We need a robot carp for our fish-swimming research: a self-guided fish that swims with its body, tail and side fins, turns, dives and comes back up. It has to move like a live carp, so no propellers. In its tightest turn the tail should point at least 100° away from the head, and it should be able to hang still at any depth. Size it like a big carp, about 1.5 m long and about 10 kg, so one student can lift it out.

It works in a fresh-water pool at 10 to 35 °C, down to 1.8 m, and may lie on a 40 °C poolside first. The dry rooms have to meet IP68 at that depth. A run is one hour, and average draw should stay at 30 W so the batteries stay small. Students will be in the water with it, so nothing above 12 V. They must be able to stop all drives by hand from outside. Charging and reprogramming must not mean opening it up. If water gets in, it should come up by itself.

We're building one this year, and I don't see a second soon. Parts and workshop time together should stay around $5,000, so think about what our own shop can make and what you can buy off the shelf. It will be opened often for changes, so keep that to a few screws. How you build it and who makes what is up to you.

The designer's answer:

**What the pool asks**

At 1.8 m the water presses with 0.18 bar. On a 113 mm bulkhead that is 10,030 mm² × 0.018 MPa = 181 N, pushing inward. Pressure is mild, so sealing and weight balance matter more than hull strength. A fish that hangs still must weigh what it displaces, so every litre of dry hull costs a kilogram. The other hard loads are water drag on the swinging body and a person lifting the fish by its front half.

**Where the body bends**

One hinge is simplest, but it cannot give 100°. The hull ends stand 43 and 42 mm from the waist axis and the caps are 132 mm across. At 100° the edge of the rear cap would reach 72 mm ahead of the axis, inside the front hull. At 62° it reaches 39 mm and clears. So there are two vertical joints: a waist of ±45° and a tail of ±65°. More joints would look smoother, but each needs another sealed drive. At 62° the caps would close to 4 mm and could crush a finger. Two tabs on the waist yoke therefore meet the pod's sides at 45°, which leaves 43 − (66 − 42) × 0.707 = 26 mm.

A flexible skin over the joints loses too. One litre of air under it shrinks by about 150 ml at 1.8 m, more than the 127 ml that the ballast can take in or push out from neutral. The joints therefore run in open water, each with its servo in a small sealed pod.

**Two tubes instead of a moulded fish**

A moulded glass-fibre body needs a mould, which one fish cannot repay. I use PVC tube, 120 mm outside with a 4 mm wall, sawn and bored in our shop, with turned PVC caps. Foam shapes the head and adds lift. The nose is turned acrylic, so trapped air can be seen.

The head and the aft bay flood. Keeping the head dry would add about 1.6 litres of lift (a 2.2 litre bay less the 0.55 litre cylinder), and about 1.8 kg more steel to sink it, since steel is lighter in water. Stainless weights hang low, so the fish stays upright without a drive.

**Seals that survive opening**

The inserts carry acetal bulkheads, each with a greased 3 mm O-ring in a groove that leaves it 2.55 mm of room, a squeeze of about 14 % once the ring is stretched on. The tube's mouth is bored to 114.4 mm and the seat behind it to 113 mm, so the ring passes the screw holes before it is squeezed. The bulkheads are 0.3 mm smaller than their seats. Acetal grows more than PVC, but from 20 to 40 °C the difference is only about 113 × 40·10⁻⁶ × 20 = 0.09 mm.

**Turning the rear half against the water**

At 60°/s (1.05 rad/s) the drag torque at the waist is about 500 × 1.05² × [0.13 × 0.44⁴/4 + 1.2 × 0.15 × (0.62⁴ − 0.475⁴)/4] = 3 N·m. The first term is the hull and the second the tail. A large 7.4 V servo gives 3 N·m rated and 7.8 N·m at stall.

Its shaft drives a bent aluminium yoke that straddles the pod. Here and at the tail the yoke passes the pod's corner with little more than 1 mm to spare and can crush a finger at any stroke, and the waist's stop tabs close on the pod, so both joints need a guard that keeps fingers out. The one at the waist must open for the charge plugs, and since both servos already work close to their rated torque, the strokes must be slowed to make up for the drag of the guards; by how much has to be worked out and tested. The yoke runs in a 12 mm ball bearing above and an acetal bush below, about 62 mm apart. When the fish is lifted by its front with the aft bay still full of water, roughly 4.5 kg hangs 0.24 m behind the waist, which puts 4.5 × 9.81 × 0.24 / 0.062 = 171 N on each. A servo's own bearings should not see that.

The yoke bolts to stainless inserts in the rear hull's front bulkhead, metal on metal, because clamped plastic creeps and the screws would loosen. At stall the two on one side pull with 7,800 / 18 / 2 = 217 N each. Against the stops, each tab presses on the pod with 7,800 / (2 × 27) = 144 N. About 15 mm from its root, that bends the 10 × 4 mm strip with at most 144 × 15 / 27 = 80 MPa, about half its yield strength.

**Tail and side fins**

The tail beats faster. At 360°/s it needs 500 × 1.2 × 0.15 × 0.18⁴/4 × 6.28² = 0.93 N·m, against 0.96 rated and 3 at stall from a standard servo.

The blades are 1 mm polycarbonate, milled because a laser chars it. If the 48 mm clamped width carried the full 0.96 N·m, bare sheet would see 960 / 8 = 120 MPa, above its strength of about 60. A 2 mm doubler cemented to the root brings this to 960 / 72 = 13 MPa, and it is feathered to 0.4 mm to avoid a sharp step. How many beats it lasts at that stress has to be tested.

Each side fin turns ±30°. At 120°/s it needs about 500 × 1.2 × 0.12 × 0.24⁴/4 × 2.09² = 0.26 N·m, and its low-profile servo is rated at 0.6. An Oldham disc between servo and shaft takes up 0.8 mm of offset between frame and hull.

**Hanging still**

Fins give lift only while the fish moves, so depth is held by ballast. A piston of 60 mm bore and 90 mm stroke moves 254 ml, or ±127 ml about neutral. At full depth the water pushes it with 2,827 × 0.018 = 51 N. A 100 mm bore would need 141 N.

The gear motor turns a Tr8 × 2 screw. Its rated 0.12 N·m gives about 2π × 0.12 × 0.3 / 0.002 = 113 N at 30 % efficiency, which leaves 62 N for O-ring friction, still to be measured. At 210 rpm a full stroke takes 13 s. The screw locks itself, so holding the piston costs no power.

**Power, stop and leaks**

All drives run on two-cell packs of 7.4 V, 8.4 V when full. The swim pack holds 40 Wh and sits in the rear hull; a separate 16 Wh pack feeds control and ballast. A magnet key in a seat on the back closes a reed switch inside the hull. Pulling it cuts both drive supplies without relying on software. Capped sockets at the waist take the chargers, and the front one also carries USB.

Three leads cross the waist in hanging loops and unplug at both ends. The tail's lead leaves through one gland. Leak probes sit in each dry bay; a wet probe cuts the swim supply and the controller empties the ballast.

**How the shop makes it**

For one fish nothing may need a mould or a die. Caps, bulkheads and shafts are turned. Pods, lids and fin blades are milled. Frames are laser-cut acetal, and the yokes and tail bracket are laser-cut and bent aluminium. The control box and a few odd shapes are printed in nylon powder. Servos, bearings, seals, lead screw, sockets and sensors are bought.

**Putting it together and opening it**

Pods are closed first, then each insert is built on the bench and slid into its tube. The rear hull is slid on along the front hull's axis, so that the stop tabs pass the pod. The waist shaft and pivot pin then join the two hulls, pushed in by hand, so no press loads the servo or the bearing balls.

To open a hull, take out four screws and turn two of them into jacking threads in the cap. At the front, the fin shafts are first drawn back 10 mm. The waist stays whole.

**Check against the brief**

- Self-guided, carp-like swimming: not shown. There are no propellers, but the steering program has to be written and the strokes tried.
- Length about 1.5 m: met, 1.46 m.
- Mass about 10 kg: missed. The hull displaces an estimated 11.3 litres, so the fish must weigh 11.3 kg. Reaching 10 kg means taking 1.3 litres out of the hull. The front frames must be packed about 130 mm shorter, so that more of the hull floods; whether they fit has to be worked out.
- One student lifting it out: not shown. Until they drain, the nose, head, head float and aft bay add about 3.3 kg of water, 14.6 kg in all. How fast the flood holes empty them has to be worked out.
- Tail 100° from the head: met, 110°.
- 1.8 m and IP68: to be tested, first under light vacuum, then in the pool.
- One hour: to be tested. 40 Wh / 30 W gives 1.3 h if the estimated 4 A mean holds.
- 30 W on average: missed on that estimate. With the control electronics it is 4 × 7.4 + 0.2 × 5 = 30.6 W before the ballast moves. Slower strokes must bring it down.
- Hanging still: to be tested after trimming in the pool.
- Below 12 V: met, 8.4 V at most.
- Safe beside students in the water: missed. Both joints lack their finger guards. Their shape, and how the one at the waist opens, have to be worked out.
- 10 to 35 °C water, 40 °C poolside: bulkhead clearance met for even heating, 0.09 of 0.3 mm. A hot fish put into cold water, and acetal's swelling in water, have to be worked out; the rest to be tested.
- Stop from outside, charging and programming while closed: met.
- Opening with a few screws: met, four per hull, plus four in the fin keepers at the front.
- Surfacing on a leak: missed for large leaks, to be tested for small ones. Empty ballast gives about 150 g of lift, so it works only while less than about 150 ml has come in. The tail pod has no probe. A bag that a CO₂ cartridge fills when a probe gets wet must carry a full bay, its size to be worked out, and the pod needs a probe, for which the tail's three-core lead has no wire free.
- $5,000: not costed. Parts and shop hours must be added up before release. PVC tube, laser-cut frames, hobby servos and the absence of moulds serve it.

The thin blades are the weak spot: 5 N on a tail tip gives an estimated 40 MPa, so a hard knock could break one of acrylic, and its edge could cut a student. The blades and their doublers are therefore of polycarbonate, which bends before it breaks; it is softer, so their push has to be tested. The tail blade changes after three screws. No joint has a brake, the radio is dependable only near the surface, and on land the round hull needs a cradle, not in the model yet, which the shop saws from plywood.

The model that follows does not yet have the finger guards, the shorter front frames, the CO₂ bag or the tail pod's probe, and all of them hold up its release.

design.py (build123d, millimetres) builds the pieces and their assembly, and ends with product, the parts list, where each made piece names the folder of its shop programs. Its other words: bodies: what moves as one, the first standing still; joins: how the copies of a body hold; joints: a tree, each at 0 in the pose drawn; holds_by: the pair that keeps a setting, or hand, or load; stops: copies that meet at the end of a range; couples: gears, screws, belts and cables; cables: drawn only; order: each copy with the way it comes from, and how far; show: about six seconds of the product at work; comes_out: pulls right out; yearly: how many are made in a year; spec: the ratings, loads, sizes and flows of such a product; drives: what moves each axis; balances: it walks, flies, swims or balances; unit: two parts of one bought reducer or screw. Part 1 of 4:

FILE: design.py
"""Robotic carp: a 1.5 m, 11.3 kg research fish with a driven waist, tail, two side fins and plunger ballast."""
from functools import cache
from math import acos, cos, degrees, radians, sin, sqrt, tan
from types import SimpleNamespace as Sizes

from build123d import *


# ---------------------------------------------------------------- sizes
# Along each hull x runs aft from the outer face of its front cap; z is up from the hull's axis.
FRONT_L, REAR_L = 710, 345
WAIST_FORE, WAIST_AFT, TAIL_OFFSET = 43, 42, 52  # from the caps' faces to the joint axes
WAIST_POSE, TAIL_POSE = 42, 26
WAIST_SWING, TAIL_SWING, FIN_SWING = 45, 65, 30

PITCH = {3: 0.5, 4: 0.7, 6: 1, 8: 1.25, 10: 1}  # M10 x 1 is the thread of sockets, valves and gland
CLEAR = {3: 3.4, 4: 4.5}
SINK = {3: 6.72, 4: 8.96}  # heads of ISO 10642
LEAD_IN, EDGE_BREAK = 0.5, 0.3
M3_THREAD, EDGE_THREAD, M4_THREAD, PORT_THREAD, FACE_THREAD, POD_THREAD = 7, 7.5, 9.5, 12, 12.5, 10.5  # depths of blind threads

# Hull tubes and slip-over caps
TUBE_D, TUBE_WALL = 120, 4
TUBE_BORE = TUBE_D - 2 * TUBE_WALL
LAND_D, LAND_L = 113, 32  # nothing seals or fits on the raw bore: every seat is bored
MOUTH_D, MOUTH_L, MOUTH_RAMP = 114.4, 11.5, 3  # the O-ring, 114.0 across at most, passes the deburred screw holes while the land already guides the rim ahead of it
CAP_D, CAP_L, CAP_WALL, CAP_BORE, CAP_EDGE, CAP_MOUTH = 132, 65, 5, 120.6, 3, 1
BLEND_L, BLEND_D = 24, 124
SEAM_X, SEAM_W, SEAM_DEPTH = 229, 1, 0.3
FRONT_TUBE_L, REAR_TUBE_L = FRONT_L - 2 * CAP_WALL, REAR_L - 2 * CAP_WALL
FLOOD_D, FLOOD_R = 7, 52
# Waist cap and yoke cap are the grips of their inserts; each tube comes off after four screws through the skirt, with the waist left whole.
RADIAL_Z, RADIAL_ANGLES, RADIAL_SINK = 8, (45, 135, 225, 315), 0.2
JACK_R, JACK_ANGLES, JACK_FLUTE, JACK_TRAVEL = 58, (20, 200), 5, 13  # threads in which two of those screws jack against the tube's end
# The tail cap seals nothing. Its four screws go into a ring in the tube's end, so that the gland and the bracket's nuts can be reached
TAIL_RING_L, TAIL_RING_BORE, FLOOD_FLUTE, FLOOD_FLUTE_R = 16, 94, 8, 55  # two flutes carry the flood holes past the ring

# Nose
NOSE_D, NOSE_L, NOSE_TIP, NOSE_ROUND, NOSE_WALL, NOSE_ROOM, NOSE_SEAT = 92, 88, 30, 10, 3, 72, 1.5
NOSE_VENT_D, NOSE_VENT_R, NOSE_FUNNEL = 5, 39, 20
PIPE_D, PIPE_WALL, PIPE_HOLE, PIPE_FUNNEL, PIPE_TIP_X = 14, 1.5, 15.5, 21, -83  # the pipe ends inside the nose, which takes a bump
STRAINER_D, STRAINER_BORE, STRAINER_L, STRAINER_SEAT = 12, 10, 4, 12.1

# Bulkheads. Those of the inserts have one O-ring each, stretched 3 % on its groove, squeezed 14 % and fitted with silicone grease.
BULK_PLAY, BULK_EDGE, GLUE_PLAY = 0.3, 1, 0.2
END_BULK_T, MID_BULK_T, AFT_BULK_T = 30, 22, 10
COLLAR_D, COLLAR_L, COLLAR_STEP = MOUTH_D - BULK_PLAY, 11, (MOUTH_D - LAND_D) / 2
CORD, GROOVE_W, GROOVE_DEPTH, HULL_GROOVE_DEPTH = 3, 4, 2.4, 2.55
GROOVE_FAR = 14  # from the dry face to the groove's far flank
HUB_D, HUB_L, HUB_RECESS = 72, 12, 32
BALLAST_BULK_X, AFT_BULK_X = 228, 192  # their wet faces
SEAT_D, SEAT_X, SEAT_L, SEAT_MOUTH, SEAT_CONE = 106, BALLAST_BULK_X - 2, 28, 111, 8  # the ballast bulkhead's seat is narrower than the tube, so its O-ring clears the fin ports
PORT_R, PORT_SPREAD, PORT_HOLE = 46, 28, 17
PORT_ANGLES = (270 - PORT_SPREAD, 270, 270 + PORT_SPREAD)  # plus, signals, minus
SERVICE_PORTS = [(-PORT_R, 0), (PORT_R, 0)]  # relief valve and charge socket
SOCKET_THREAD, SOCKET_HEX, SOCKET_NOSE, SENSOR_THREAD = 10, 4, 8, 20
# The sockets of the elbow plugs have a flat, which a D-hole clocks so that every elbow points down; a nut on the dry face draws each onto its O-ring
KEYED_FLANGE, KEYED_THREAD, KEYED_FLAT, PANEL_NUT = 15, 35, 4, Sizes(d=10, af=13, h=3)
D_HOLE, D_FLAT, D_CORNER, D_LAND, D_BORE = 10.2, KEYED_FLAT + 0.15, 1.5, 5, 10.5
PLUG_D, PLUG_L, PLUG_ELBOW, PLUG_LEG = 13, 24, 19, 13  # from the face that the socket stands on
GLAND_Z, GLAND_L, GLAND_SEAL, GLAND_SEAT = -32, 18, (10, 14, 1.2), 1  # room all round for a tube spanner; it seats on a sealing washer
# The waist yoke is screwed, metal on metal, to four stainless inserts, whose collars stand just proud of the yoke cap
INSERT_D, INSERT_L, INSERT_COLLAR, INSERT_FLATS, INSERT_PROUD, INSERT_RELIEF, INSERT_NECK, INSERT_EDGE = 8, 16, 13, 11, 0.2, 2.5, 6.3, 0.9
INSERT_H, INSERT_THREAD, INSERT_HOLE = CAP_WALL + INSERT_PROUD, INSERT_L + 2, INSERT_COLLAR + 0.5
CAP_SCREWS = [(y, z) for y in (-38, 38) for z in (-22, 22)]

# Servos, about their output axes, with z = 0 on top of the round boss
BIG = Sizes(length=65, width=30, height=48, corner=3.5, output=16, ears=80, holes=(73, 17), drop=12, ear_t=3, spline=8, teeth=18, tooth=0.5, spline_h=5, pilot=18)
STANDARD = Sizes(length=40, width=20, height=38, corner=3, output=10, ears=54, holes=(48, 10), drop=10.5, ear_t=2.5, spline=5.9, teeth=25, tooth=0.3, spline_h=4, pilot=13)
LOW = Sizes(**{**vars(STANDARD), "height": 25.5})
SPLINE_PLAY, SPLINE_GAP, SPLINE_LEAD, PILOT_H, PILOT_PLAY = 0.04, 0.5, 0.2, 2, 0.05
GROMMET, GROMMET_Z, FLAT_LEAD = (3, 7, 4), 7.5, 1.4  # the flat three-core lead leaves low on the end next to the output

# Sealed servo pods: levels above the servo's top. The servo hangs on the lid, centred by its boss in the bore under the bearing
POD_FLOOR, POD_RIM, POD_CORNER, SERVO_ROOM, SCREW_ROOM = 7, 2, 4, 1, 3.5
LEAD_RELIEF, LEAD_ROOM = 16, 3.5  # the lead turns down in a relief at the output end, runs under the case and rises in the channel at the front
LID_T, LID_UNDER, LID_BOSS_Z, BEARING_W, SEAL_W, SEAL_GAP = 4, 0.5 - PILOT_H, 12, 5, 5, 0.5
LID_GROOVE_OFFSET, LID_GROOVE_W, LID_GROOVE_DEPTH, LID_CORD = 2, 2, 1.15, 1.5
BEARING_Z, WASHER_T, SPIGOT_PLAY = LID_BOSS_Z - SEAL_W - SEAL_GAP - BEARING_W, 1, 0.05
# The shaft goes in last, by hand and greased, through yoke, seal and bearing onto the spline, so no press bears on balls or servo. The side load turns with the
# inner ring, which may therefore slide on the shaft; the outer ring is pressed into the lid, and thrust washer and pivot bush take the end loads
SHAFT_PLAY = 0.03
BUSH_D, BUSH_L, BUSH_FLANGE_D, BUSH_FLANGE_T, PIVOT_D, PIVOT_L = 12, 5, 16, 3.4, 8, 12
BUSH_FIT, BUSH_NECK, BUSH_BORE = BUSH_D + 0.06, BUSH_L - 0.3, PIVOT_D + 0.1  # the bore closes as the bush is pressed in
PIVOT_FLANGE_D, PIVOT_PCD, FLANGE_T = 22, 15, 2.5
YOKE_T, YOKE_W, YOKE_BEND, YOKE_GAP = 4, 32, 4, 4
STOP_W, STOP_ROOT, STOP_LOW = 10, 12, -8  # the waist yoke's stop tabs: width, where they start inside the arm, and their lower end


def pod_sizes(servo, **own):
    """What a servo asks of its pod, lid and yoke."""
    middle, half_l, half_w = servo.output - servo.length / 2, servo.ears / 2 + 9, servo.width / 2 + 5
    floor = -servo.height - LEAD_ROOM
    return Sizes(servo=servo, journal=own["shaft"] - SHAFT_PLAY, middle=middle, half_l=half_l, half_w=half_w, front=middle - half_l, floor=floor, bottom=floor - POD_FLOOR,
                 room_l=servo.ears + 2 * SERVO_ROOM, well_l=servo.length + 2 * SERVO_ROOM, room_w=servo.width + 2 * SERVO_ROOM,
                 lid_screws=[(middle + a * (half_l - POD_CORNER), b * (half_w - POD_CORNER)) for a in (-1, 1) for b in (-1, 1)],
                 ear_top=servo.ear_t - servo.drop, ledge=-servo.drop - SCREW_ROOM, upper=LID_BOSS_Z + WASHER_T, lower=floor - POD_FLOOR - YOKE_GAP, **own)


# A doubler is cemented to each blade's root, both annealed first. It is feathered out to a thin edge, so that the blade has 4 to 8 MPa at rated torque
FIN_T, DOUBLER_T, DOUBLER_EDGE, FIN_HOLE, FIN_CORNER = 1, 2, 0.4, 4, 6
ANGLE_LEG, ANGLE_T, ANGLE_L, ANGLE_HOLE, ANGLE_PITCH = 15, 2, 48, 9, 18
TAIL_FACES = (-FIN_T / 2, FIN_T / 2 + DOUBLER_T)  # what the tail's two angles grip
WAIST_POD = pod_sizes(BIG, top=32, room_r=6.5, shaft=12, bearing=21, seal=22, boss=27, flange=28, pcd=21, web=WAIST_AFT - INSERT_PROUD, cable_z=-40, channel=(-51.5, 8),
                      web_holes=[(y, z) for y in (-9, 9) for z in (-49, 0)])
TAIL_POD = pod_sizes(STANDARD, top=21, room_r=5.5, shaft=8, bearing=16, seal=18, boss=23, flange=PIVOT_FLANGE_D, pcd=PIVOT_PCD, web=34, cable_z=-26, channel=(-32.5, 8),
                     web_holes=[(y, z) for y in (TAIL_FACES[0] - ANGLE_HOLE, TAIL_FACES[1] + ANGLE_HOLE) for z in (-27.5, -9.5)])
POD_PCD, POD_CABLE_D, POD_GROOVE_D, POD_GROOVE_W, POD_GROOVE_DEPTH = 20, 6, 30, 2.5, 1.5  # waist pod's foot, O-ring 28 x 2
POD_SEAT_DEPTH = -WAIST_POD.front - WAIST_FORE - CAP_WALL
POD_SEAT_W, POD_SEAT_H, POD_SEAT_Z, POD_SEAT_R = 2 * WAIST_POD.half_w + 0.3, 75, 5.5, 4.5
POD_CABLE_Z, POD_GRIP = WAIST_POD.top + WAIST_POD.cable_z, 15
WINDOW_W, WINDOW_H, WINDOW_Z = 42, 77, 7.5

# Tail bracket and tail fin
BRACKET_T, BRACKET_W, BRACKET_BEND, BRACKET_TOP, BRACKET_END, BRACKET_CORNER = 3, 36, 3, 20, 25, 8
BRACKET_Z = TAIL_POD.top + TAIL_POD.bottom  # the face that the pod stands on
TAIL_CABLE_Z = TAIL_POD.top + TAIL_POD.cable_z
BRACKET_HOLES = [(y, z) for y in (-12.5, 12.5) for z in (-12, 12)]
FOOT_HOLES = [(x, y) for x in (-39, 18.5) for y in (-9.5, 9.5)]
ANGLE_Z = TAIL_POD.top + TAIL_POD.web_holes[0][1] + ANGLE_PITCH / 2
TAIL_ROOT_X = TAIL_POD.web + 0.5
TAIL_ARCS = [((TAIL_ROOT_X, 38), (90, 113), (181, 138)), ((181, 138), (170, 83), (141, 30)), ((141, 30), (163, -2), (177, -48)),
             ((177, -48), (171, -61), (156, -69)), ((156, -69), (108, -77), (64, -66)), ((64, -66), (43, -50), (TAIL_ROOT_X, -26))]
TAIL_DOUBLER = ((-120, 15), 205, 250)  # centre, and the radii at which its taper starts and ends; on the right face

# Side fins: y runs outward from the hull's axis
FIN_X, FIN_Z = 280, -10
SIDE_ROOT = ((-8, 180), (-8, 113), (70, 98))
SIDE_ARCS = [((70, 98), (155, 111), (240, 214)), ((240, 214), (150, 251), (50, 254)), ((50, 254), (8, 229), (-8, 180))]
SIDE_DOUBLER = ((0, 120), 90, 150)  # on the upper face
CLAMP_T, CLAMP_R, CLAMP_HOLES = 2, 6, [(0, 121), (0, 135), (32, 116)]
HOUSING_L, HOUSING_H, HOUSING_Y, HOUSING_CORNER = 36, 24, 94, 3
FIN_SHAFT_D, FIN_FLAT, FIN_FLAT_Y, FIN_SHAFT_END, FIN_NECK_D = 10, 3.5, 108, 141, 8
FIN_BUSH_D, FIN_BUSH_L, FIN_BUSH_Y, FIN_SEAL_W = 12, 14, (57, 75), 4
FIN_PORT_D, SLEEVE_D, SLEEVE_Y = 16, 15.9, 55.5  # one bore in tube and housing takes the bushes' sleeve and the seal
SLEEVE_END = HOUSING_Y - LEAD_IN - FIN_SEAL_W
KEEPER_T, KEEPER_PITCH, KEEPER_PLAY, KEEPER_THREAD = 1.5, 26, 0.15, 8
# An Oldham coupling lets each servo lie 0.8 off its shaft: the disc slides one way on two shoulder screws in the servo's horn, the shaft's tang the other way in the disc.
# With its keeper off, the shaft is drawn back 10 mm, still in its seal, and the insert is free.
HORN_D, HORN_TOP, HORN_T, HORN_PCD, HORN_THREAD, DOG_D, DOG_L = 22, 6, 4, 16, 5.5, 4, 5
OLDHAM_D, OLDHAM_T, OLDHAM_FLOAT, OLDHAM_PLAY = 24, 4.8, 0.8, 0.05
TANG_T, TANG_D, TANG_L, TANG_CONE, TANG_EDGE, TANG_SLOT = 4, 8.5, 9, 1.5, 0.8, 14

# Frames of laser-cut acetal between the bulkheads
STRIP_T, RAIL_Y, RAIL_LOW, RAIL_HIGH, REAR_RAIL_HIGH, RAIL_CORNER = 6, 30, -36, 33, 20, 3
RAIL_SCREW_Z, TAB_L, TAB_PLAY = 12, 16, 0.2
STRIP_W = 2 * RAIL_Y - TAB_PLAY
FRONT_BAY = (BALLAST_BULK_X + MID_BULK_T, FRONT_L - CAP_WALL - END_BULK_T)
REAR_BAY = (CAP_WALL + END_BULK_T, AFT_BULK_X - AFT_BULK_T)
REAR_RAIL_X = (REAR_BAY[0], 150)  # the rear rails hang on the yoke bulkhead alone
DECK_Z, DECK_X, DECK_TABS = -30, (264, 652), (340, 490, 630)
REAR_DECK_X, REAR_DECK_TABS, WIRE_NOTCH = (48, 160), (80, 132), 20
GUIDE_Z, GUIDE_X, GUIDE_TABS = 24, (263, 397), (276, 384)
BRIDGE_X, BRIDGE_FEET = (570, 650), (576, 640)  # screwed on top of the rails
RAIL_WINDOWS, WINDOW_SPAN = [(328, 380), (410, 480), (496, 570), (586, 650)], (-16, 16)
REAR_RAIL_WINDOWS, REAR_WINDOW_SPAN = [(56, 92), (108, 142)], (-17, 7)
SERVO_TOP_Y = RAIL_Y + LOW.drop - LOW.ear_t  # the ears lie inside the rail
DECK_TOP = DECK_Z + STRIP_T

BORE, CYLINDER_D, STROKE, PISTON_L, SPIGOT_L, END_ROOM = 60, 70, 90, 24, 12, 2
TRAVEL = STROKE / 2 + END_ROOM  # each way, until the piston meets a spigot
PISTON_D, PISTON_GROOVE, PISTON_GROOVE_DEPTH, SPIGOT_GROOVE = BORE - 0.3, (PISTON_L - GROOVE_W) / 2, 2.65, 4  # the piston's O-ring: 12 % squeeze, in silicone grease
CYLINDER_L = STROKE + PISTON_L + 2 * (SPIGOT_L + END_ROOM)
CYLINDER_X = BALLAST_BULK_X - CYLINDER_L
COVER_D, COVER_T, PIPE_SEAT, INLET_D = 94, 8, 14, 10
PIPE_L = CYLINDER_X - COVER_T + PIPE_SEAT - PIPE_TIP_X
TIE_R, TIE_ANGLES, TIE_L, TIE_DEPTH = 41, (30, 150, 270), 165, 9
PISTON_X = CYLINDER_X + SPIGOT_L + END_ROOM + STROKE / 2
ROD_D, ROD_L, ROD_BORE, ROD_BORE_L, ROD_FLANGE_D, ROD_FLANGE_L = 15.8, 155, 10.5, 102, 22, 10
STUD_D, ROD_STUD, ROD_RELIEF, ROD_NECK, STUD_EDGE = 6, 16, 2.5, 4.6, 0.7
ROD_GUIDE_D, ROD_THREAD, STUD_THREAD, TIE_THREAD, AIR_D, AIR_R, SENSOR_Z = 16, 6, 17.5, 10.5, 4, 12.5, 43.5
CARRIER_X = PISTON_X + PISTON_L + ROD_L
CARRIER_T, CARRIER_D, FINGER_W, FINGER_TOP, FINGER_PLAY, WING = 8, 23, 6, 37, 0.7, (-19, 13, 21)
NUT_D, NUT_L, NUT_FLANGE_T, NUT_PCD, LEAD, SCREW_D, JOURNAL_D, JOURNAL_L = 10.2, 10, 3.5, 16, 2, 8, 6, 22  # Tr8 x 2
BLOCK_X, BLOCK_T, BLOCK_H, BLOCK_SCREW_Z, THRUST_D, THRUST_W, THRUST_HOLE = 388, 12, 32, 8, 19, 6, 16  # bearing 626
THRUST_X = BLOCK_X + BLOCK_T - THRUST_W
SCREW_X = CARRIER_X - TRAVEL + CARRIER_T - NUT_L - 2
PLATE_T, PLATE_W, SPACER_D, SPACER_BORE, SPACER_L, SPACERS = 2, 38, 6, 3.2, 30, [(y, z) for y in (-13.5, 13.5) for z in (-10, 10)]
MOTOR_X = BLOCK_X + BLOCK_T + 2 * PLATE_T + SPACER_L
MOTOR_D, MOTOR_L, MOTOR_PITCH, MOTOR_PILOT, MOTOR_SHAFT, MOTOR_SHAFT_L = 25, 52, 17, 7, 4, 12  # 25GA-370 at 34:1: gearbox 21, can 31
MOTOR_BOSS, MOTOR_TAB, MOTOR_TAB_PITCH = (6.4, 2), (0.5, 2.5, 5), 18  # on its end face; 7 more are left for the leads and capacitors
COUPLING_D, COUPLING_L, COUPLING_SEAT, SET_SCREW_Z, SET_SCREW_L = 14, 28, 17, (10, 25), 5
JOURNAL_FLAT, MOTOR_FLAT = 2, 1.5  # from the axis
# The 100 mm fader lies on the guide plate with its cover, threads and lever down and its terminals up; its screws enter 2 mm
POT_Y, POT_L, POT_W, POT_H, POT_PITCH, POT_TRAVEL, POT_THREAD, POT_LEVER = -14, 128, 16, 7, 120, 100, 3, (4, 1.2, 15)
POT_TERMINAL, POT_TERMINALS, POT_SLOT = (0.5, 1.2, 4), [(-62, 0), (62, -3), (62, 3)], (POT_TRAVEL + 6, STRIP_T)
SLOT_X, SLOT_L = CARRIER_X + CARRIER_T / 2, 2 * TRAVEL + CARRIER_T + 3
END_SWITCH_Y, END_SWITCH_PITCH, END_SWITCH_REACH, END_MAGNET_Z, END_MAGNET_SEAT = 9, 13, 4, 33, 4.3

# Electrics
BOX_X, BOX_L, BOX_W, BOX_H, BOX_WALL, BOX_FLOOR, BOX_LID_T, BOX_POST, BOX_CORNER = 550, 104, 57, 32, 2, 2, 3, 8, 4
BOX_SCREWS = [(x, y) for x in (-48, 48) for y in (-24.5, 24.5)]
BOX_FEET, PILOT_D, USB_Y, USB_NOTCH = (-45, 30), 2.2, -8, 4
BOARD_T, CONTROL_L, CONTROL_W = 1.6, 86, 51
CONTROL_HOLES = [(x, y) for x in (-39, 39) for y in (-20.5, 20.5)]
PLUG_ROW, PLUG_PITCH = 20.5, 13
CONTROL_PLUGS = {name: ((k % 5 - 2) * PLUG_PITCH, PLUG_ROW * (1 if k < 5 else -1)) for k, name in enumerate(
    ("front end", "aft end", "motor", "imu", "battery", "pot", "depth", "switch", "radio", "link"))}
SEAL_L, SEAL_STRIP_W, SEAL_HOLE = 62, 9, 3
POWER_X, POWER_L, POWER_W, SPACER_H = 628, 48, 56, 4
POWER_HOLES = [(x, y) for x in (-20, 20) for y in (-24, 24)]
POWER_PLUGS = {"plus": (14, -12.54), "minus": (14, -7.46), "waist": (14, 10), "left fin": (-7, -23), "right fin": (-7, 23),
               "link": (-19, 0), "signal": (-12, 0.75), "front leak": (-19, -14), "aft leak": (-19, 14)}
PIN_TOP = 3  # a lead ends in its plug, this far above these two boards
BATTERY_BOARD_X, BATTERY_BOARD_L, BATTERY_BOARD_W = 110, 60, 76  # on top of the rear rails
BATTERY_HOLES = [(x, side * (RAIL_Y + STRIP_T / 2)) for x in (-24, 24) for side in (-1, 1)]
BATTERY_PLUGS = {"pack plus": (-17, 17), "pack minus": (-17, 12), "plus": (-18, -9.54), "minus": (-18, -4.46), "tail": (23, -8), "signal": (23, 8), "leak": (23, 18)}
CHARGE_X, CHARGE_L, CHARGE_W, CHARGE_HOLES = (488, 100), 36, 31, [(0, -11.5), (0, 11.5)]  # a fuse board on the left rail, beside each battery
CHARGE_PLUG_X, CHARGE_PLUG_Z = 8, 3  # the pins of its two side-entry plugs, and their leads above the board
SWIM_PACK, SWIM_PACK_X = (96, 47, 25), 123  # 2S shorty pack
CONTROL_PACK, CONTROL_PACK_X = (105, 34, 17), 440
STRAP_PITCH, STRAP_SLOT = 50, (5, 4.4)
TRIM, TRIM_X, TRIM_PITCH = (32, 40, 20), (308, 554, 597, 634), 20  # at half stroke each hull is level about the waist by itself, with 20 g of lift to spare in all
IMU_AT, RADIO_AT, MODULE_PITCH = (610, 15), (634, -2), 16
# The reed stands end on under the key's seat and closes at 3 mT. The seated key gives 7 mT along it, a key that lies anywhere beside the seat 1.2 at most
REED_Y, REED_D, REED_L, REED_TOP, REED_NUT = -21, 8, 20, 49, Sizes(d=8, af=13, h=4)
PROBE_X, REAR_PROBE_X = (278, 520), 63  # one at the front end of each dry bay, where water gathers in a dive, and one further aft
PROBE_L, PROBE_W, PROBE_PITCH, PROBE_H, MODULE_H = 24, 10, 14, 24, 6

# Floats, weights and ties on the outside
WRAP_X, WRAP_L, WRAP_T = CAP_L, 70, 6
FLOAT_X, FLOAT_L, FLOAT_D, FLOAT_DROP, FLOAT_EDGE, FLOAT_TOP = WRAP_X + WRAP_L, 86, 160, 13, 16, 40
RELIEF_D, RELIEF_Z, DRAIN_D = 149, 11, 5  # floods, and trims the head's lift
TAIL_FLOAT_END, TAIL_FLOATS, TAIL_FLOAT_T, TAIL_FLOAT_Z = REAR_L - CAP_WALL - TAIL_RING_L, 5, 20, (6, 50)  # in the flooded aft bay, where they carry the tail's drive
PAD_X, PAD_L, PAD_T, PAD_ANGLE, PAD_SPAN, PAD_CORNER = 298, 88, 6, 22, 33, 12
TOP_FLOAT_X, TOP_FLOAT_L, TOP_FLOAT_W, TOP_FLOAT_Z, TOP_FLOAT_CORNER, TOP_FLOAT_EDGE = 46, 86, 56, 107, 10, 8
TOP_FLOAT_CROWN, TOP_FLOAT_STEP = 14, 2  # its crown stands out over its neck
BELLY_X, BELLY_L, BELLY_W, BELLY_CORNER, BELLY_CHANNEL, BELLY_TIE = (380, 464), 78, 30, 2, (18, 1.5), 31
BELLY_GROOVE, BELLY_PAD = (5, 1.5), (74, 14, 1)  # grooves for the ties, and a rubber pad against the hull
BELLY_TOP = -sqrt((TUBE_D / 2) ** 2 - (BELLY_CHANNEL[0] / 2) ** 2)
KEEL_X, KEEL_L, KEEL_D, KEEL_BORE, KEEL_EDGE, KEEL_PITCH, KEEL_GROOVE, KEEL_TIES, KEEL_PAD = 32, 150, 26, 17, 2, 15, (5, 2), (92, 152), (90, 16, 6)
KEEL_Z = -CAP_D / 2 - KEEL_D / 2
TIE_W, TIE_T, TIE_TAIL, HEAD_TIE_TAIL = 3.6, 1.2, 35.5, 51
HEAD_TIE_X, TRIM_NUT = 104, Sizes(d=16, af=24, h=14.8)
SWITCH_X, SWITCH_ANGLE, SADDLE, SADDLE_BOSS, SADDLE_TOP, SADDLE_VENT = 578, 66, (52, 34, 3), 21, 70, 1.5
KEY_D, KEY_L, KEY_SEAT, KEY_GROOVE = 15.8, 8.5, 16.2, (13.9, 2)  # the key lies flush, out of the way of a knock
LANYARD_HOLE, LANYARD_KNOT = 3.5, (7, 2.5)  # it is pulled by a finger loop, and goes away with the hand that pulls it
KEY_MAGNET, KEY_MAGNET_SEAT = (10, 3), 10.1

UP, DOWN = (Align.CENTER, Align.CENTER, Align.MIN), (Align.CENTER, Align.CENTER, Align.MAX)
CUT = Mode.SUBTRACT


# ---------------------------------------------------------------- features
def polar(r, *angles):
    return [(r * cos(radians(a)), r * sin(radians(a))) for a in angles]


def facing(point, outward):
    """A place on a face, with z out of it."""
    return Location(Plane(point, z_dir=outward))


def disc(d, z0, z1, mode=Mode.ADD):
    with Locations((0, 0, min(z0, z1))):
        Cylinder(d / 2, abs(z1 - z0), align=UP, mode=mode)


def slab(length, width, corner, z0, z1, at=(0, 0), mode=Mode.ADD):
    with BuildSketch(Plane.XY.offset(z0)) as outline:
        with Locations(at):
            RectangleRounded(length, width, corner)
    extrude(outline.sketch, amount=z1 - z0, mode=mode)


def groove(root, outside, z0, width):
    with BuildSketch(Plane.XY.offset(z0)) as ring:
        Circle(outside / 2)
        Circle(root / 2, mode=CUT)
    extrude(ring.sketch, amount=width, mode=CUT)


def holes(places, d, depth, sink=0):
    """Holes down from each place; sink is the diameter of a 90 degree countersink."""
    with Locations(*places):
        Cylinder(d / 2, depth, align=DOWN, mode=CUT)
        if sink:
            Cone(d / 2, sink / 2, (sink - d) / 2, align=DOWN, mode=CUT)


def tapped(places, d, depth):
    """Blind threads, drilled three pitches deeper."""
    holes(places, d, depth)
    holes(places, d - PITCH[d], depth + 3 * PITCH[d])


def on(z, points):
    return [(x, y, z) for x, y in points]


def under(z, points):
    return [facing((x, y, z), (0, 0, -1)) for x, y in points]


def rim(part, d, z):
    """The circular edge of that diameter at that height."""
    return [e for e in part.edges().filter_by(GeomType.CIRCLE) if abs(e.radius - d / 2) < 1e-4 and abs(e.arc_center.Z - z) < 1e-4 and abs(e.normal().Z) > 0.99]


def spline_points(servo, play=0.0):
    radii = (servo.spline / 2 + play, servo.spline / 2 - servo.tooth + play)
    return [polar(radii[k % 2], 180 * k / servo.teeth)[0] for k in range(2 * servo.teeth)]


def spline_socket(servo, z):
    """The servo's spline, broached from the shaft's end at z, with room for chips behind it."""
    with BuildSketch(Plane.XY.offset(z)) as teeth:
        Polygon(*spline_points(servo, SPLINE_PLAY), align=None)
    extrude(teeth.sketch, amount=servo.spline_h, mode=CUT)
    holes(under(z, [(0, 0)]), servo.spline - 2 * servo.tooth, servo.spline_h + 2, servo.spline + 2 * SPLINE_LEAD)


def ear_holes(servo):
    middle = servo.output - servo.length / 2
    return [(middle + a * servo.holes[0] / 2, b * servo.holes[1] / 2) for a in (-1, 1) for b in (-1, 1)]


def radial_places(z, r):
    return [facing((x * r, y * r, z), (x, y, 0)) for x, y in polar(1, *RADIAL_ANGLES)]


# ---------------------------------------------------------------- hull
FRONT_SEAT_L, REAR_SEAT_L = SEAT_X + SEAT_L - CAP_WALL, REAR_L - CAP_WALL - REAR_BAY[1]  # from the glued end to the shoulder of what is glued inside


def hull_tube(length, seat_l, mouth_up):
    """The insert goes in at the mouth; the other end is bored for the seat ring or the aft bulkhead."""
    mouth, far = (length, 0) if mouth_up else (0, length)
    inward = -1 if mouth_up else 1
    with BuildPart() as tube:
        disc(TUBE_D, 0, length)
        disc(TUBE_BORE, 0, length, CUT)
        disc(LAND_D, mouth, mouth + inward * LAND_L, CUT)
        disc(MOUTH_D, mouth, mouth + inward * MOUTH_L, CUT)
        with Locations(facing((0, 0, mouth + inward * MOUTH_L), (0, 0, inward))):
            Cone(MOUTH_D / 2, LAND_D / 2, MOUTH_RAMP, align=UP, mode=CUT)
        disc(LAND_D, far, far - inward * seat_l, CUT)
        chamfer(rim(tube, MOUTH_D, mouth) + rim(tube, LAND_D, far), LEAD_IN)
        holes(radial_places(mouth + inward * RADIAL_Z, TUBE_D / 2), CLEAR[4], 2 * TUBE_WALL)
    return tube.part


def fin_ports():
    return [facing((side * TUBE_D / 2, FIN_Z, FIN_X - CAP_WALL), (side, 0, 0)) for side in (-1, 1)]


def make_front_tube():
    with BuildPart() as tube:
        add(hull_tube(FRONT_TUBE_L, FRONT_SEAT_L, True))
        holes(fin_ports(), FIN_PORT_D, 3 * TUBE_WALL)
        groove(TUBE_D - 2 * SEAM_DEPTH, CAP_D, SEAM_X - CAP_WALL, SEAM_W)
    return tube.part


TAIL_SCREW_PLACES = radial_places(REAR_TUBE_L - RADIAL_Z, TUBE_D / 2)


def make_rear_tube():
    with BuildPart() as tube:
        add(hull_tube(REAR_TUBE_L, REAR_SEAT_L, False))
        holes(TAIL_SCREW_PLACES, CLEAR[4], 2 * TUBE_WALL)
    return tube.part


TAIL_RING_PLACES = radial_places(RADIAL_Z, (LAND_D - GLUE_PLAY) / 2)


def make_tail_ring():  # cemented flush with the tube's end, and clocked by the screws while it sets
    with BuildPart() as ring:
        with BuildSketch():
            Circle((LAND_D - GLUE_PLAY) / 2)
            Circle(TAIL_RING_BORE / 2, mode=CUT)
            for side in (-1, 1):
                SlotCenterPoint((0, side * TUBE_D / 2), (0, side * FLOOD_FLUTE_R), FLOOD_FLUTE, mode=CUT)
        extrude(amount=TAIL_RING_L)
        holes(TAIL_RING_PLACES, 4, TAIL_RING_L)
    return ring.part


def make_seat_ring():
    with BuildPart() as ring:
        disc(LAND_D - GLUE_PLAY, 0, SEAT_L)
        disc(SEAT_D, 0, SEAT_L, CUT)
        with Locations((0, 0, SEAT_L)):
            Cone(SEAT_D / 2, SEAT_MOUTH / 2, SEAT_CONE, align=DOWN, mode=CUT)
    return ring.part


@cache
def cap_blank(blend=BLEND_L):
    with BuildPart() as cap:
        disc(CAP_D, 0, CAP_L)
        if blend:
            with Locations((0, 0, CAP_L)):
                Cone(CAP_D / 2, BLEND_D / 2, blend, align=UP)
        else:
            chamfer(rim(cap, CAP_D, CAP_L), CAP_MOUTH)
        disc(CAP_BORE, CAP_WALL, CAP_L + blend, CUT)
        fillet(rim(cap, CAP_D, 0), CAP_EDGE)
        chamfer(rim(cap, CAP_BORE, CAP_L + blend), CAP_MOUTH)
    return cap.part


def make_head_cap():
    with BuildPart() as cap:
        add(cap_blank(0))
        disc(NOSE_D + 0.2, 0, NOSE_SEAT, CUT)
        holes(on(CAP_WALL, [(0, 0)]), PIPE_HOLE, CAP_WALL, PIPE_FUNNEL)
        holes(under(0, polar(FLOOD_R, 0, 90, 180, 270)), FLOOD_D, CAP_WALL)
        holes(under(0, polar(NOSE_VENT_R, 90, 270)), NOSE_VENT_D, CAP_WALL)
    return cap.part


LEAD_PORTS = polar(PORT_R, *PORT_ANGLES)
WAIST_PORTS = LEAD_PORTS + SERVICE_PORTS
JACKS = polar(JACK_R, *JACK_ANGLES)
SKIRT_PLACES = radial_places(CAP_WALL + RADIAL_Z, CAP_D / 2)


@cache
def insert_cap():
    with BuildPart() as cap:
        add(cap_blank())
        holes(under(0, WAIST_PORTS), PORT_HOLE, CAP_WALL)
        holes(under(0, JACKS), 4, CAP_WALL)
        holes(SKIRT_PLACES, CLEAR[4], 2 * CAP_WALL, SINK[4] + 2 * RADIAL_SINK)
    return cap.part


def make_waist_cap():
    with BuildPart() as cap:
        add(insert_cap())
        slab(WINDOW_W, WINDOW_H, POD_SEAT_R, 0, CAP_WALL, (0, WINDOW_Z), CUT)
        holes(under(0, CAP_SCREWS), CLEAR[4], CAP_WALL, SINK[4])
    return cap.part


def yoke_screws():
    return [(y, WAIST_POD.top + z) for y, z in WAIST_POD.web_holes]


def make_yoke_cap():
    with BuildPart() as cap:
        add(insert_cap())
        holes(under(0, yoke_screws()), INSERT_HOLE, CAP_WALL)
    return cap.part


def make_tail_cap():
    with BuildPart() as cap:
        add(cap_blank())
        holes(under(0, [(0, TAIL_CABLE_Z)]), PORT_HOLE, CAP_WALL)
        holes(under(0, BRACKET_HOLES), CLEAR[4], CAP_WALL)
        holes(under(0, polar(FLOOD_R, 90, 270)), FLOOD_D, CAP_WALL)
        holes(SKIRT_PLACES, CLEAR[4], 2 * CAP_WALL, SINK[4] + 2 * RADIAL_SINK)
    return cap.part


OGIVE_R = (((NOSE_D - NOSE_TIP) / 2) ** 2 + (NOSE_L - NOSE_SEAT) ** 2) / (NOSE_D - NOSE_TIP)
NOSE_ROOM_R = NOSE_D / 2 - OGIVE_R + sqrt((OGIVE_R - NOSE_WALL) ** 2 - (NOSE_ROOM - NOSE_SEAT) ** 2)


def make_nose_cone():
    outer, inner = NOSE_D / 2, NOSE_D / 2 - NOSE_WALL
    with BuildPart() as nose:
        with BuildSketch(Plane.XZ):
            with BuildLine():
                Polyline((inner, NOSE_SEAT), (inner, 0), (outer, 0), (outer, NOSE_SEAT))
                RadiusArc((outer, NOSE_SEAT), (NOSE_TIP / 2, NOSE_L), -OGIVE_R)
                Polyline((NOSE_TIP / 2, NOSE_L), (0, NOSE_L), (0, NOSE_ROOM), (NOSE_ROOM_R, NOSE_ROOM))
                RadiusArc((NOSE_ROOM_R, NOSE_ROOM), (inner, NOSE_SEAT), OGIVE_R - NOSE_WALL)
            make_face()
        revolve(axis=Axis.Z)
        fillet(rim(nose, NOSE_TIP, NOSE_L), NOSE_ROUND)
        holes(under(NOSE_ROOM, [(0, 0)]), PIPE_HOLE, NOSE_L - NOSE_ROOM, NOSE_FUNNEL)  # leads the pipe in
    return nose.part


def make_inlet_pipe():
    with BuildPart() as pipe:
        disc(PIPE_D, 0, PIPE_L)
        disc(PIPE_D - 2 * PIPE_WALL, 0, PIPE_L, CUT)
        disc(STRAINER_SEAT, 0, STRAINER_L, CUT)
        chamfer(rim(pipe, PIPE_D, PIPE_L), LEAD_IN)
    return pipe.part


# ---------------------------------------------------------------- bulkheads: z = 0 on the wet face
def rail_places(thickness):
    return [facing((side * RAIL_Y, y, thickness + HUB_L / 2), (side, 0, 0)) for side in (-1, 1) for y in (-RAIL_SCREW_Z, RAIL_SCREW_Z)]


def bulkhead(seat, thickness, recess=HUB_L, recess_at=(0, 0)):
    with BuildPart() as head:
        disc(seat - BULK_PLAY, 0, thickness)
        chamfer(head.edges().filter_by(GeomType.CIRCLE), BULK_EDGE)
        groove(seat - 2 * HULL_GROOVE_DEPTH, TUBE_D, thickness - GROOVE_FAR, GROOVE_W)
        with BuildSketch(Plane.XY.offset(thickness)):
            Circle(HUB_D / 2)
            Rectangle(2 * RAIL_Y, HUB_D, mode=Mode.INTERSECT)
        extrude(amount=HUB_L)
        holes(on(thickness + HUB_L, [recess_at]), HUB_RECESS, recess)
        tapped(rail_places(thickness), 4, M4_THREAD)
    return head.part


def ports(points, thickness, thread=PORT_THREAD):
    """M10 x 1 for a charge socket, valve, gland or sensor, drilled on through."""
    holes(under(0, points), 10, thread)
    holes(under(0, points), 10 - PITCH[10], thickness)


def d_hole():
    with BuildSketch() as hole:
        Circle(D_HOLE / 2)
        with Locations((0, D_FLAT)):
            Rectangle(D_HOLE, D_HOLE, align=(Align.CENTER, Align.MIN), mode=CUT)
        fillet(hole.vertices().group_by(Axis.Y)[-1], D_CORNER)
    return hole.sketch


COLLAR_PLACES = radial_places(RADIAL_Z, COLLAR_D / 2)


def end_bulkhead(*recess):
    """Its collar fills the tube's mouth and takes the hull screws."""
    keyed = d_hole()
    with BuildPart() as head:
        add(bulkhead(LAND_D, END_BULK_T, *recess))
        disc(COLLAR_D, 0, COLLAR_L - COLLAR_STEP)
        with Locations((0, 0, COLLAR_L)):
            Cone(COLLAR_D / 2, COLLAR_D / 2 - COLLAR_STEP, COLLAR_STEP, align=DOWN)
        holes(under(0, JACKS), JACK_FLUTE, JACK_TRAVEL)
        ports(SERVICE_PORTS, END_BULK_T)
        with BuildSketch():
            with Locations(*LEAD_PORTS):
                add(keyed)
        extrude(amount=D_LAND, mode=CUT)
        holes(on(END_BULK_T, LEAD_PORTS), D_BORE, END_BULK_T - D_LAND)
        tapped(COLLAR_PLACES, 4, FACE_THREAD)
    return head.part


def make_ballast_bulkhead():
    with BuildPart() as head:
        add(bulkhead(SEAT_D, MID_BULK_T))
        disc(PISTON_D, -SPIGOT_L, 0)
        chamfer(rim(head, PISTON_D, -SPIGOT_L), BULK_EDGE)
        groove(BORE - 2 * GROOVE_DEPTH, BORE, -SPIGOT_GROOVE - GROOVE_W, GROOVE_W)
        holes(on(MID_BULK_T, [(0, 0)]), ROD_GUIDE_D, MID_BULK_T + SPIGOT_L, ROD_GUIDE_D + 2 * LEAD_IN)
        holes(on(MID_BULK_T, polar(AIR_R, 0, 180)), AIR_D, MID_BULK_T + SPIGOT_L)
        tapped(under(0, polar(TIE_R, *TIE_ANGLES)), 4, TIE_THREAD)
        ports([(0, SENSOR_Z)], MID_BULK_T, MID_BULK_T)
    return head.part


WAIST_RECESS = END_BULK_T + HUB_L - POD_SEAT_DEPTH - POD_GRIP
POD_SCREWS = [(y, POD_CABLE_Z + z) for y, z in polar(POD_PCD / 2, 45, 135, 225, 315)]


def make_waist_bulkhead():
    top = END_BULK_T + HUB_L
    with BuildPart() as head:
        add(end_bulkhead(WAIST_RECESS, (0, POD_CABLE_Z)))
        slab(POD_SEAT_W, POD_SEAT_H, POD_SEAT_R, 0, POD_SEAT_DEPTH, (0, POD_SEAT_Z), CUT)
        holes(under(0, POD_SCREWS), CLEAR[4], top)
        holes(under(0, [(0, POD_CABLE_Z)]), POD_CABLE_D, top)
        tapped(under(0, CAP_SCREWS), 4, FACE_THREAD)
    return head.part


def make_yoke_bulkhead():
    with BuildPart() as head:
        add(end_bulkhead())
        tapped(under(0, yoke_screws()), INSERT_D, INSERT_THREAD)
    return head.part


def make_yoke_insert():
    with BuildPart() as insert:
        with BuildSketch():
            Circle(INSERT_COLLAR / 2)
            Rectangle(INSERT_COLLAR, INSERT_FLATS, mode=Mode.INTERSECT)
        extrude(amount=INSERT_H)
        disc(INSERT_D, -INSERT_L, 0)
        chamfer(rim(insert, INSERT_D, -INSERT_L), INSERT_EDGE)
        groove(INSERT_NECK, INSERT_D, -INSERT_RELIEF, INSERT_RELIEF)
        tapped(on(INSERT_H, [(0, 0)]), 4, M4_THREAD)
    return insert.part


GLAND_PORT = [(0, GLAND_Z)]


def make_aft_bulkhead():
    """Cemented into the rear tube; the water presses it on its shoulder."""
    with BuildPart() as head:
        disc(LAND_D - GLUE_PLAY, 0, AFT_BULK_T)
        ports(GLAND_PORT, AFT_BULK_T, AFT_BULK_T)
    return head.part


# ---------------------------------------------------------------- waist and tail joints, about the servo's output
def pod_body(p):
    with BuildPart() as pod:
        at = (p.middle, 0)
        slab(2 * p.half_l, 2 * p.half_w, POD_CORNER, p.bottom, POD_RIM, at)
        slab(p.room_l, p.room_w, p.room_r, p.ledge, POD_RIM, at, CUT)
        slab(p.well_l, p.room_w, p.room_r, p.floor, POD_RIM, at, CUT)
        slab(p.room_l / 2, LEAD_RELIEF, p.room_r, p.floor, POD_RIM, (p.middle + p.room_l / 4, 0), CUT)  # for the servo's grommet
        holes([(p.channel[0], 0, p.ledge)], p.channel[1], p.ledge - p.floor)  # for the servo's lead
        with BuildSketch(Plane.XY.offset(POD_RIM)):
            with Locations(at):
                for out, mode in ((LID_GROOVE_OFFSET + LID_GROOVE_W / 2, Mode.ADD), (LID_GROOVE_OFFSET - LID_GROOVE_W / 2, CUT)):
                    RectangleRounded(p.room_l + 2 * out, p.room_w + 2 * out, p.room_r + out, mode=mode)
        extrude(amount=-LID_GROOVE_DEPTH, mode=CUT)
        tapped(on(POD_RIM, p.lid_screws), 3, M3_THREAD)
        holes(under(p.bottom, [(0, 0)]), BUSH_D, BUSH_L, BUSH_D + LEAD_IN)
    return pod.part


def pod_foot(p, points=((0, 0),)):
    """Places on the pod's front face, about its cable hole."""
    return [facing((p.front, y, p.cable_z + z), (-1, 0, 0)) for y, z in points]


def make_waist_pod():
    p = WAIST_POD
    with BuildPart() as pod:
        add(pod_body(p))
        holes(pod_foot(p), POD_CABLE_D, p.half_l)
        tapped(pod_foot(p, polar(POD_PCD / 2, 45, 135, 225, 315)), 4, POD_THREAD)
        with BuildSketch(Plane.YZ.offset(p.front)):
            with Locations((0, p.cable_z)):
                Circle((POD_GROOVE_D + POD_GROOVE_W) / 2)
                Circle((POD_GROOVE_D - POD_GROOVE_W) / 2, mode=CUT)
        extrude(amount=POD_GROOVE_DEPTH, mode=CUT)
    return pod.part


def make_tail_pod():
    p = TAIL_POD
    with BuildPart() as pod:
        add(pod_body(p))
        holes(pod_foot(p), 10, p.half_l)
        tapped(under(p.bottom, FOOT_HOLES), 3, M3_THREAD)
    return pod.part


def pod_lid(p):
    top = POD_RIM + LID_T
    with BuildPart() as lid:
        slab(2 * p.half_l, 2 * p.half_w, POD_CORNER, POD_RIM, top, (p.middle, 0))
        chamfer(lid.edges().group_by(Axis.Z)[-1], EDGE_BREAK)
        slab(p.room_l - 2 * SPIGOT_PLAY, p.room_w - 2 * SPIGOT_PLAY, p.room_r - SPIGOT_PLAY, p.ear_top, POD_RIM, (p.middle, 0))
        with Locations((p.middle, 0, LID_UNDER)):  # leaves a post for each of the servo's ears
            Box(p.servo.length + SERVO_ROOM, p.room_w, LID_UNDER - p.ear_top, align=DOWN, mode=CUT)
        tapped(under(p.ear_top, ear_holes(p.servo)), 3, M3_THREAD)
        disc(p.boss, top, LID_BOSS_Z)
        chamfer(rim(lid, p.boss, LID_BOSS_Z), EDGE_BREAK)
        disc(p.servo.pilot, LID_UNDER, LID_BOSS_Z, CUT)
        disc(p.bearing, BEARING_Z, LID_BOSS_Z, CUT)
        holes(on(LID_BOSS_Z, [(0, 0)]), p.seal, SEAL_W, p.seal + LEAD_IN)
        holes(on(top, p.lid_screws), CLEAR[3], LID_T, SINK[3])
    return lid.part


def make_waist_lid():
    return pod_lid(WAIST_POD)


def make_tail_lid():
    return pod_lid(TAIL_POD)


def shaft_screws(p):
    return polar(p.pcd / 2, 45, 135, 225, 315)


PIVOT_SCREWS = polar(PIVOT_PCD / 2, 0, 180)


def drive_shaft(p):
    seat = p.upper + YOKE_T
    with BuildPart() as shaft:
        disc(p.journal, SPLINE_GAP, seat)
        disc(p.flange, seat, seat + FLANGE_T)
        chamfer(rim(shaft, p.journal, SPLINE_GAP) + rim(shaft, p.flange, seat + FLANGE_T), LEAD_IN)
        spline_socket(p.servo, SPLINE_GAP)
        holes(on(seat + FLANGE_T, shaft_screws(p)), CLEAR[3], FLANGE_T)
    return shaft.part


def make_waist_shaft():
    return drive_shaft(WAIST_POD)


def make_tail_shaft():
    return drive_shaft(TAIL_POD)


def thrust_washer(p):
    with BuildPart() as washer:
        disc(p.boss, 0, WASHER_T)
        disc(p.shaft + 0.5, 0, WASHER_T, CUT)
    return washer.part


def make_waist_washer():
    return thrust_washer(WAIST_POD)


def make_tail_washer():
    return thrust_washer(TAIL_POD)


def make_pivot_bush():
    with BuildPart() as bush:
        disc(BUSH_FIT, 0, BUSH_NECK)
        disc(BUSH_FLANGE_D, -BUSH_FLANGE_T, 0)
        disc(BUSH_BORE, -BUSH_FLANGE_T, BUSH_L, CUT)
        chamfer(rim(bush, BUSH_FIT, BUSH_NECK), LEAD_IN)
    return bush.part


PIN_D = PIVOT_D - 0.08


def make_pivot_pin():
    with BuildPart() as pin:
        disc(PIN_D, 0, PIVOT_L)
        disc(PIVOT_FLANGE_D, -FLANGE_T, 0)
        chamfer(rim(pin, PIN_D, PIVOT_L) + rim(pin, PIVOT_FLANGE_D, -FLANGE_T), LEAD_IN)
        holes(on(0, PIVOT_SCREWS), CLEAR[3], FLANGE_T)
    return pin.part


def web_places(p, x):
    return [facing((x, y, z), (-1, 0, 0)) for y, z in p.web_holes]

def yoke(p, hole, sink=0):
    top, bottom, inside = p.upper + YOKE_T, p.lower - YOKE_T, p.web - YOKE_T
    with BuildPart() as fork:
        with BuildSketch(Plane.XZ) as side:
            Polygon((-YOKE_W, top), (p.web, top), (p.web, bottom), (-YOKE_W, bottom), (-YOKE_W, p.lower), (inside, p.lower),
                    (inside, p.upper), (-YOKE_W, p.upper), align=None)
            fillet([v for v in side.vertices() if abs(v.X - p.web) < 1e-6], YOKE_BEND + YOKE_T)
            fillet([v for v in side.vertices() if abs(v.X - inside) < 1e-6], YOKE_BEND)
        extrude(amount=YOKE_W / 2, both=True)
        with BuildSketch(Plane.XY.offset(bottom)):
            SlotCenterPoint((p.web / 2, 0), (0, 0), YOKE_W)
        extrude(amount=top - bottom, mode=Mode.INTERSECT)
        holes(on(top, [(0, 0)]), p.shaft, YOKE_T)
        holes(on(top, shaft_screws(p)), 3, YOKE_T)
        holes(under(bottom, [(0, 0)]), PIVOT_D, YOKE_T)
        holes(under(bottom, PIVOT_SCREWS), 3, YOKE_T)
        holes(web_places(p, inside), hole, YOKE_T, sink)
    return fork.part


def make_waist_yoke():
    """Two tabs, bent down beside the pod, meet its sides at the end of the swing and keep the caps a finger apart."""
    p, swing = WAIST_POD, radians(WAIST_SWING)
    top, near = p.upper + YOKE_T, (p.half_w + STOP_W / 2 * sin(swing)) / cos(swing)
    far = near + YOKE_T
    with BuildPart() as fork:
        add(yoke(p, CLEAR[4], SINK[4]))
        for side in (-1, 1):
            with BuildSketch(Plane.YZ) as tab:
                Polygon(*[(side * y, z) for y, z in ((STOP_ROOT, top), (far, top), (far, STOP_LOW), (near, STOP_LOW), (near, p.upper), (STOP_ROOT, p.upper))], align=None)
                fillet(corners(tab, [(side * far, top)]), YOKE_BEND + YOKE_T)
                fillet(corners(tab, [(side * near, p.upper)]), YOKE_BEND)
            extrude(amount=STOP_W / 2, both=True)
    return fork.part


def make_tail_yoke():
    return yoke(TAIL_POD, 3)


def make_tail_bracket():
    """About the tail's axis, at the height of the hull's axis."""
    back, low = -TAIL_OFFSET, BRACKET_Z - BRACKET_T
    with BuildPart() as bracket:
        with BuildSketch(Plane.XZ) as side:
            Polygon((back, BRACKET_TOP), (back, low), (BRACKET_END, low), (BRACKET_END, BRACKET_Z), (back + BRACKET_T, BRACKET_Z),
                    (back + BRACKET_T, BRACKET_TOP), align=None)
            fillet(side.vertices().sort_by_distance((back, low))[0], BRACKET_BEND + BRACKET_T)
            fillet([v for v in side.vertices() if (Vector(v) - Vector(back + BRACKET_T, BRACKET_Z)).length < 1e-6], BRACKET_BEND)
        extrude(amount=BRACKET_W / 2, both=True)
        fillet(bracket.edges().filter_by(Axis.Z).group_by(Axis.X)[-1], BRACKET_CORNER)
        fillet(bracket.edges().filter_by(Axis.X).group_by(Axis.Z)[-1], BRACKET_T)
        web = lambda points: [facing((back, y, z), (-1, 0, 0)) for y, z in points]
        holes(web(BRACKET_HOLES), CLEAR[4], BRACKET_T)
        holes(web([(0, TAIL_CABLE_Z)]), PORT_HOLE, BRACKET_T)
        holes(under(low, [(0, 0)]), BUSH_FLANGE_D + 0.5, BRACKET_T)
        holes(under(low, FOOT_HOLES), CLEAR[3], BRACKET_T, SINK[3])
    return bracket.part


BLADE_HOLES = [facing((ANGLE_HOLE, ANGLE_T, k * ANGLE_PITCH), (0, 1, 0)) for k in (-1, 0, 1)]
ANGLE_FOOT_HOLES = [facing((ANGLE_T, ANGLE_HOLE, k * ANGLE_PITCH / 2), (1, 0, 0)) for k in (-1, 1)]


def make_tail_clamp():
    with BuildPart() as angle:
        with BuildSketch():
            Rectangle(ANGLE_LEG, ANGLE_T, align=Align.MIN)
            Rectangle(ANGLE_T, ANGLE_LEG, align=Align.MIN)
        extrude(amount=ANGLE_L / 2, both=True)
        holes(BLADE_HOLES + ANGLE_FOOT_HOLES, CLEAR[3], ANGLE_T)
    return angle.part


def corners(sketch, points):
    return [sketch.vertices().sort_by_distance(point)[0] for point in points]


def tail_blade():
    with BuildSketch() as blade:
        with BuildLine():
            for arc in TAIL_ARCS:
                ThreePointArc(*arc)
            Line(TAIL_ARCS[-1][2], TAIL_ARCS[0][0])
        make_face()
        fillet(corners(blade, [arc[0] for arc in TAIL_ARCS[1:3]]), FIN_CORNER)
        with Locations(*[(TAIL_POD.web + ANGLE_HOLE, ANGLE_Z + k * ANGLE_PITCH) for k in (-1, 0, 1)]):
            Circle(FIN_HOLE / 2, mode=CUT)
    return blade.sketch


def fin(blade):
    with BuildPart() as sheet:
        extrude(blade, amount=FIN_T, dir=(0, 0, 1))
    return sheet.part


def doubler(blade, centre, start, end, mirrored=False):
    """The blade's root, feathered out between two arcs; z = 0 is the cemented face."""
    with BuildPart() as sheet:
        with BuildSketch():
            add(blade)
            with Locations(centre):
                Circle(end, mode=Mode.INTERSECT)
        extrude(amount=DOUBLER_T, dir=(0, 0, 1))
        slope = (DOUBLER_T - DOUBLER_EDGE) / (end - start)
        with Locations(centre):
            Cone(end + DOUBLER_EDGE / slope, start - DOUBLER_T / slope, 2 * DOUBLER_T, align=UP, mode=Mode.INTERSECT)
        if mirrored:
            mirror(about=Plane.XZ, mode=Mode.REPLACE)
    return sheet.part


def make_tail_fin():
    return fin(tail_blade())


def make_tail_doubler():
    return doubler(tail_blade(), *TAIL_DOUBLER, mirrored=True)


# ---------------------------------------------------------------- side fins
def side_blade():
    with BuildSketch() as blade:
        with BuildLine():
            Polyline(*SIDE_ROOT)
            for arc in SIDE_ARCS:
                ThreePointArc(*arc)
        make_face()
        fillet(corners(blade, [SIDE_ROOT[1], SIDE_ARCS[1][0]]), FIN_CORNER)
        with Locations(*CLAMP_HOLES):
            Circle(FIN_HOLE / 2, mode=CUT)
    return blade.sketch


def make_side_fin():
    return fin(side_blade())


def make_left_side_doubler():
    return doubler(side_blade(), *SIDE_DOUBLER, mirrored=True)


def make_right_side_doubler():
    return doubler(side_blade(), *SIDE_DOUBLER)


def make_fin_clamp():
    with BuildPart() as clamp:
        with BuildSketch():
            Polygon(*reversed(CLAMP_HOLES), align=None)
            offset(amount=CLAMP_R)
            with Locations(*CLAMP_HOLES):
                Circle(CLEAR[3] / 2, mode=CUT)
        extrude(amount=CLAMP_T)
    return clamp.part


FIN_SHAFT_Y, FIN_JOURNAL_D = SERVO_TOP_Y + HORN_TOP + 0.5, FIN_SHAFT_D - 0.06
FIN_JOURNAL_Y = FIN_SHAFT_Y + TANG_L + TANG_CONE
FIN_SCREW_PLACES = [facing((0, -FIN_FLAT, y), (0, -1, 0)) for _, y in CLAMP_HOLES[:2]]


def make_fin_shaft():
    """z is the distance from the hull's middle plane."""
    with BuildPart() as shaft:
        with BuildSketch(Plane.XY.offset(FIN_SHAFT_Y)):  # the tang
            Circle(TANG_D / 2)
            Rectangle(TANG_T, TANG_D, mode=Mode.INTERSECT)
        extrude(amount=TANG_L)
        chamfer(shaft.edges().filter_by(Axis.Y).group_by(Axis.Z)[0], TANG_EDGE)
        with Locations((0, 0, FIN_JOURNAL_Y)):  # leads the seal's lip onto the journal
            Cone(TANG_D / 2, FIN_JOURNAL_D / 2, TANG_CONE, align=DOWN)
        disc(FIN_JOURNAL_D, FIN_JOURNAL_Y, FIN_SHAFT_END)
        chamfer(rim(shaft, FIN_JOURNAL_D, FIN_SHAFT_END), LEAD_IN)
        groove(FIN_NECK_D, FIN_SHAFT_D, HOUSING_Y - KEEPER_PLAY, KEEPER_T + 2 * KEEPER_PLAY)
        with Locations((0, -FIN_FLAT, FIN_FLAT_Y)):
            Box(FIN_SHAFT_D, FIN_SHAFT_D, FIN_SHAFT_END, align=(Align.CENTER, Align.MAX, Align.MIN), mode=CUT)
        holes(FIN_SCREW_PLACES, 3, FIN_SHAFT_D)
    return shaft.part


DOGS = polar(HORN_PCD / 2, 0, 180)
DOG_SLOT = DOG_D + OLDHAM_PLAY + 2 * OLDHAM_FLOAT


def make_oldham_disc():
    with BuildPart() as slider:
        with BuildSketch():
            Circle(OLDHAM_D / 2)
            SlotOverall(TANG_SLOT, TANG_T + OLDHAM_PLAY, rotation=90, mode=CUT)
            with Locations(*DOGS):
                SlotOverall(DOG_SLOT, DOG_D + OLDHAM_PLAY, mode=CUT)
        extrude(amount=OLDHAM_T)
    return slider.part


def make_fin_sleeve():
    with BuildPart() as sleeve:
        disc(SLEEVE_D, SLEEVE_Y, SLEEVE_END)
        disc(FIN_BUSH_D, SLEEVE_Y, SLEEVE_END, CUT)
        chamfer(rim(sleeve, SLEEVE_D, SLEEVE_Y) + rim(sleeve, FIN_BUSH_D, SLEEVE_Y), LEAD_IN)
    return sleeve.part


KEEPER_HOLES = polar(KEEPER_PITCH / 2, 0, 180)


def make_fin_housing():
    with BuildPart() as housing:
        slab(HOUSING_L, HOUSING_H, HOUSING_CORNER, TUBE_D / 3, HOUSING_Y)
        with Locations((0, -FIN_Z, 0)):
            Cylinder(TUBE_D / 2, 2 * HOUSING_L, rotation=(0, 90, 0), mode=CUT)
        holes(on(HOUSING_Y, [(0, 0)]), FIN_PORT_D, HOUSING_Y, FIN_PORT_D + 2 * LEAD_IN)
        tapped(on(HOUSING_Y, KEEPER_HOLES), 3, KEEPER_THREAD)
    return housing.part


def make_shaft_keeper():
    with BuildPart() as keeper:
        with BuildSketch():
            RectangleRounded(HOUSING_L, HOUSING_H, HOUSING_CORNER)
            SlotCenterPoint((0, -HOUSING_H / 2), (0, 0), FIN_NECK_D + 0.4, mode=CUT)
            with Locations(*KEEPER_HOLES):
                Circle(CLEAR[3] / 2, mode=CUT)
        extrude(amount=KEEPER_T)
    return keeper.part


# ---------------------------------------------------------------- plunger ballast
def make_ballast_cylinder():
    with BuildPart() as cylinder:
        disc(CYLINDER_D, 0, CYLINDER_L)
        disc(BORE, 0, CYLINDER_L, CUT)
        chamfer(rim(cylinder, BORE, 0) + rim(cylinder, BORE, CYLINDER_L), BULK_EDGE)
    return cylinder.part
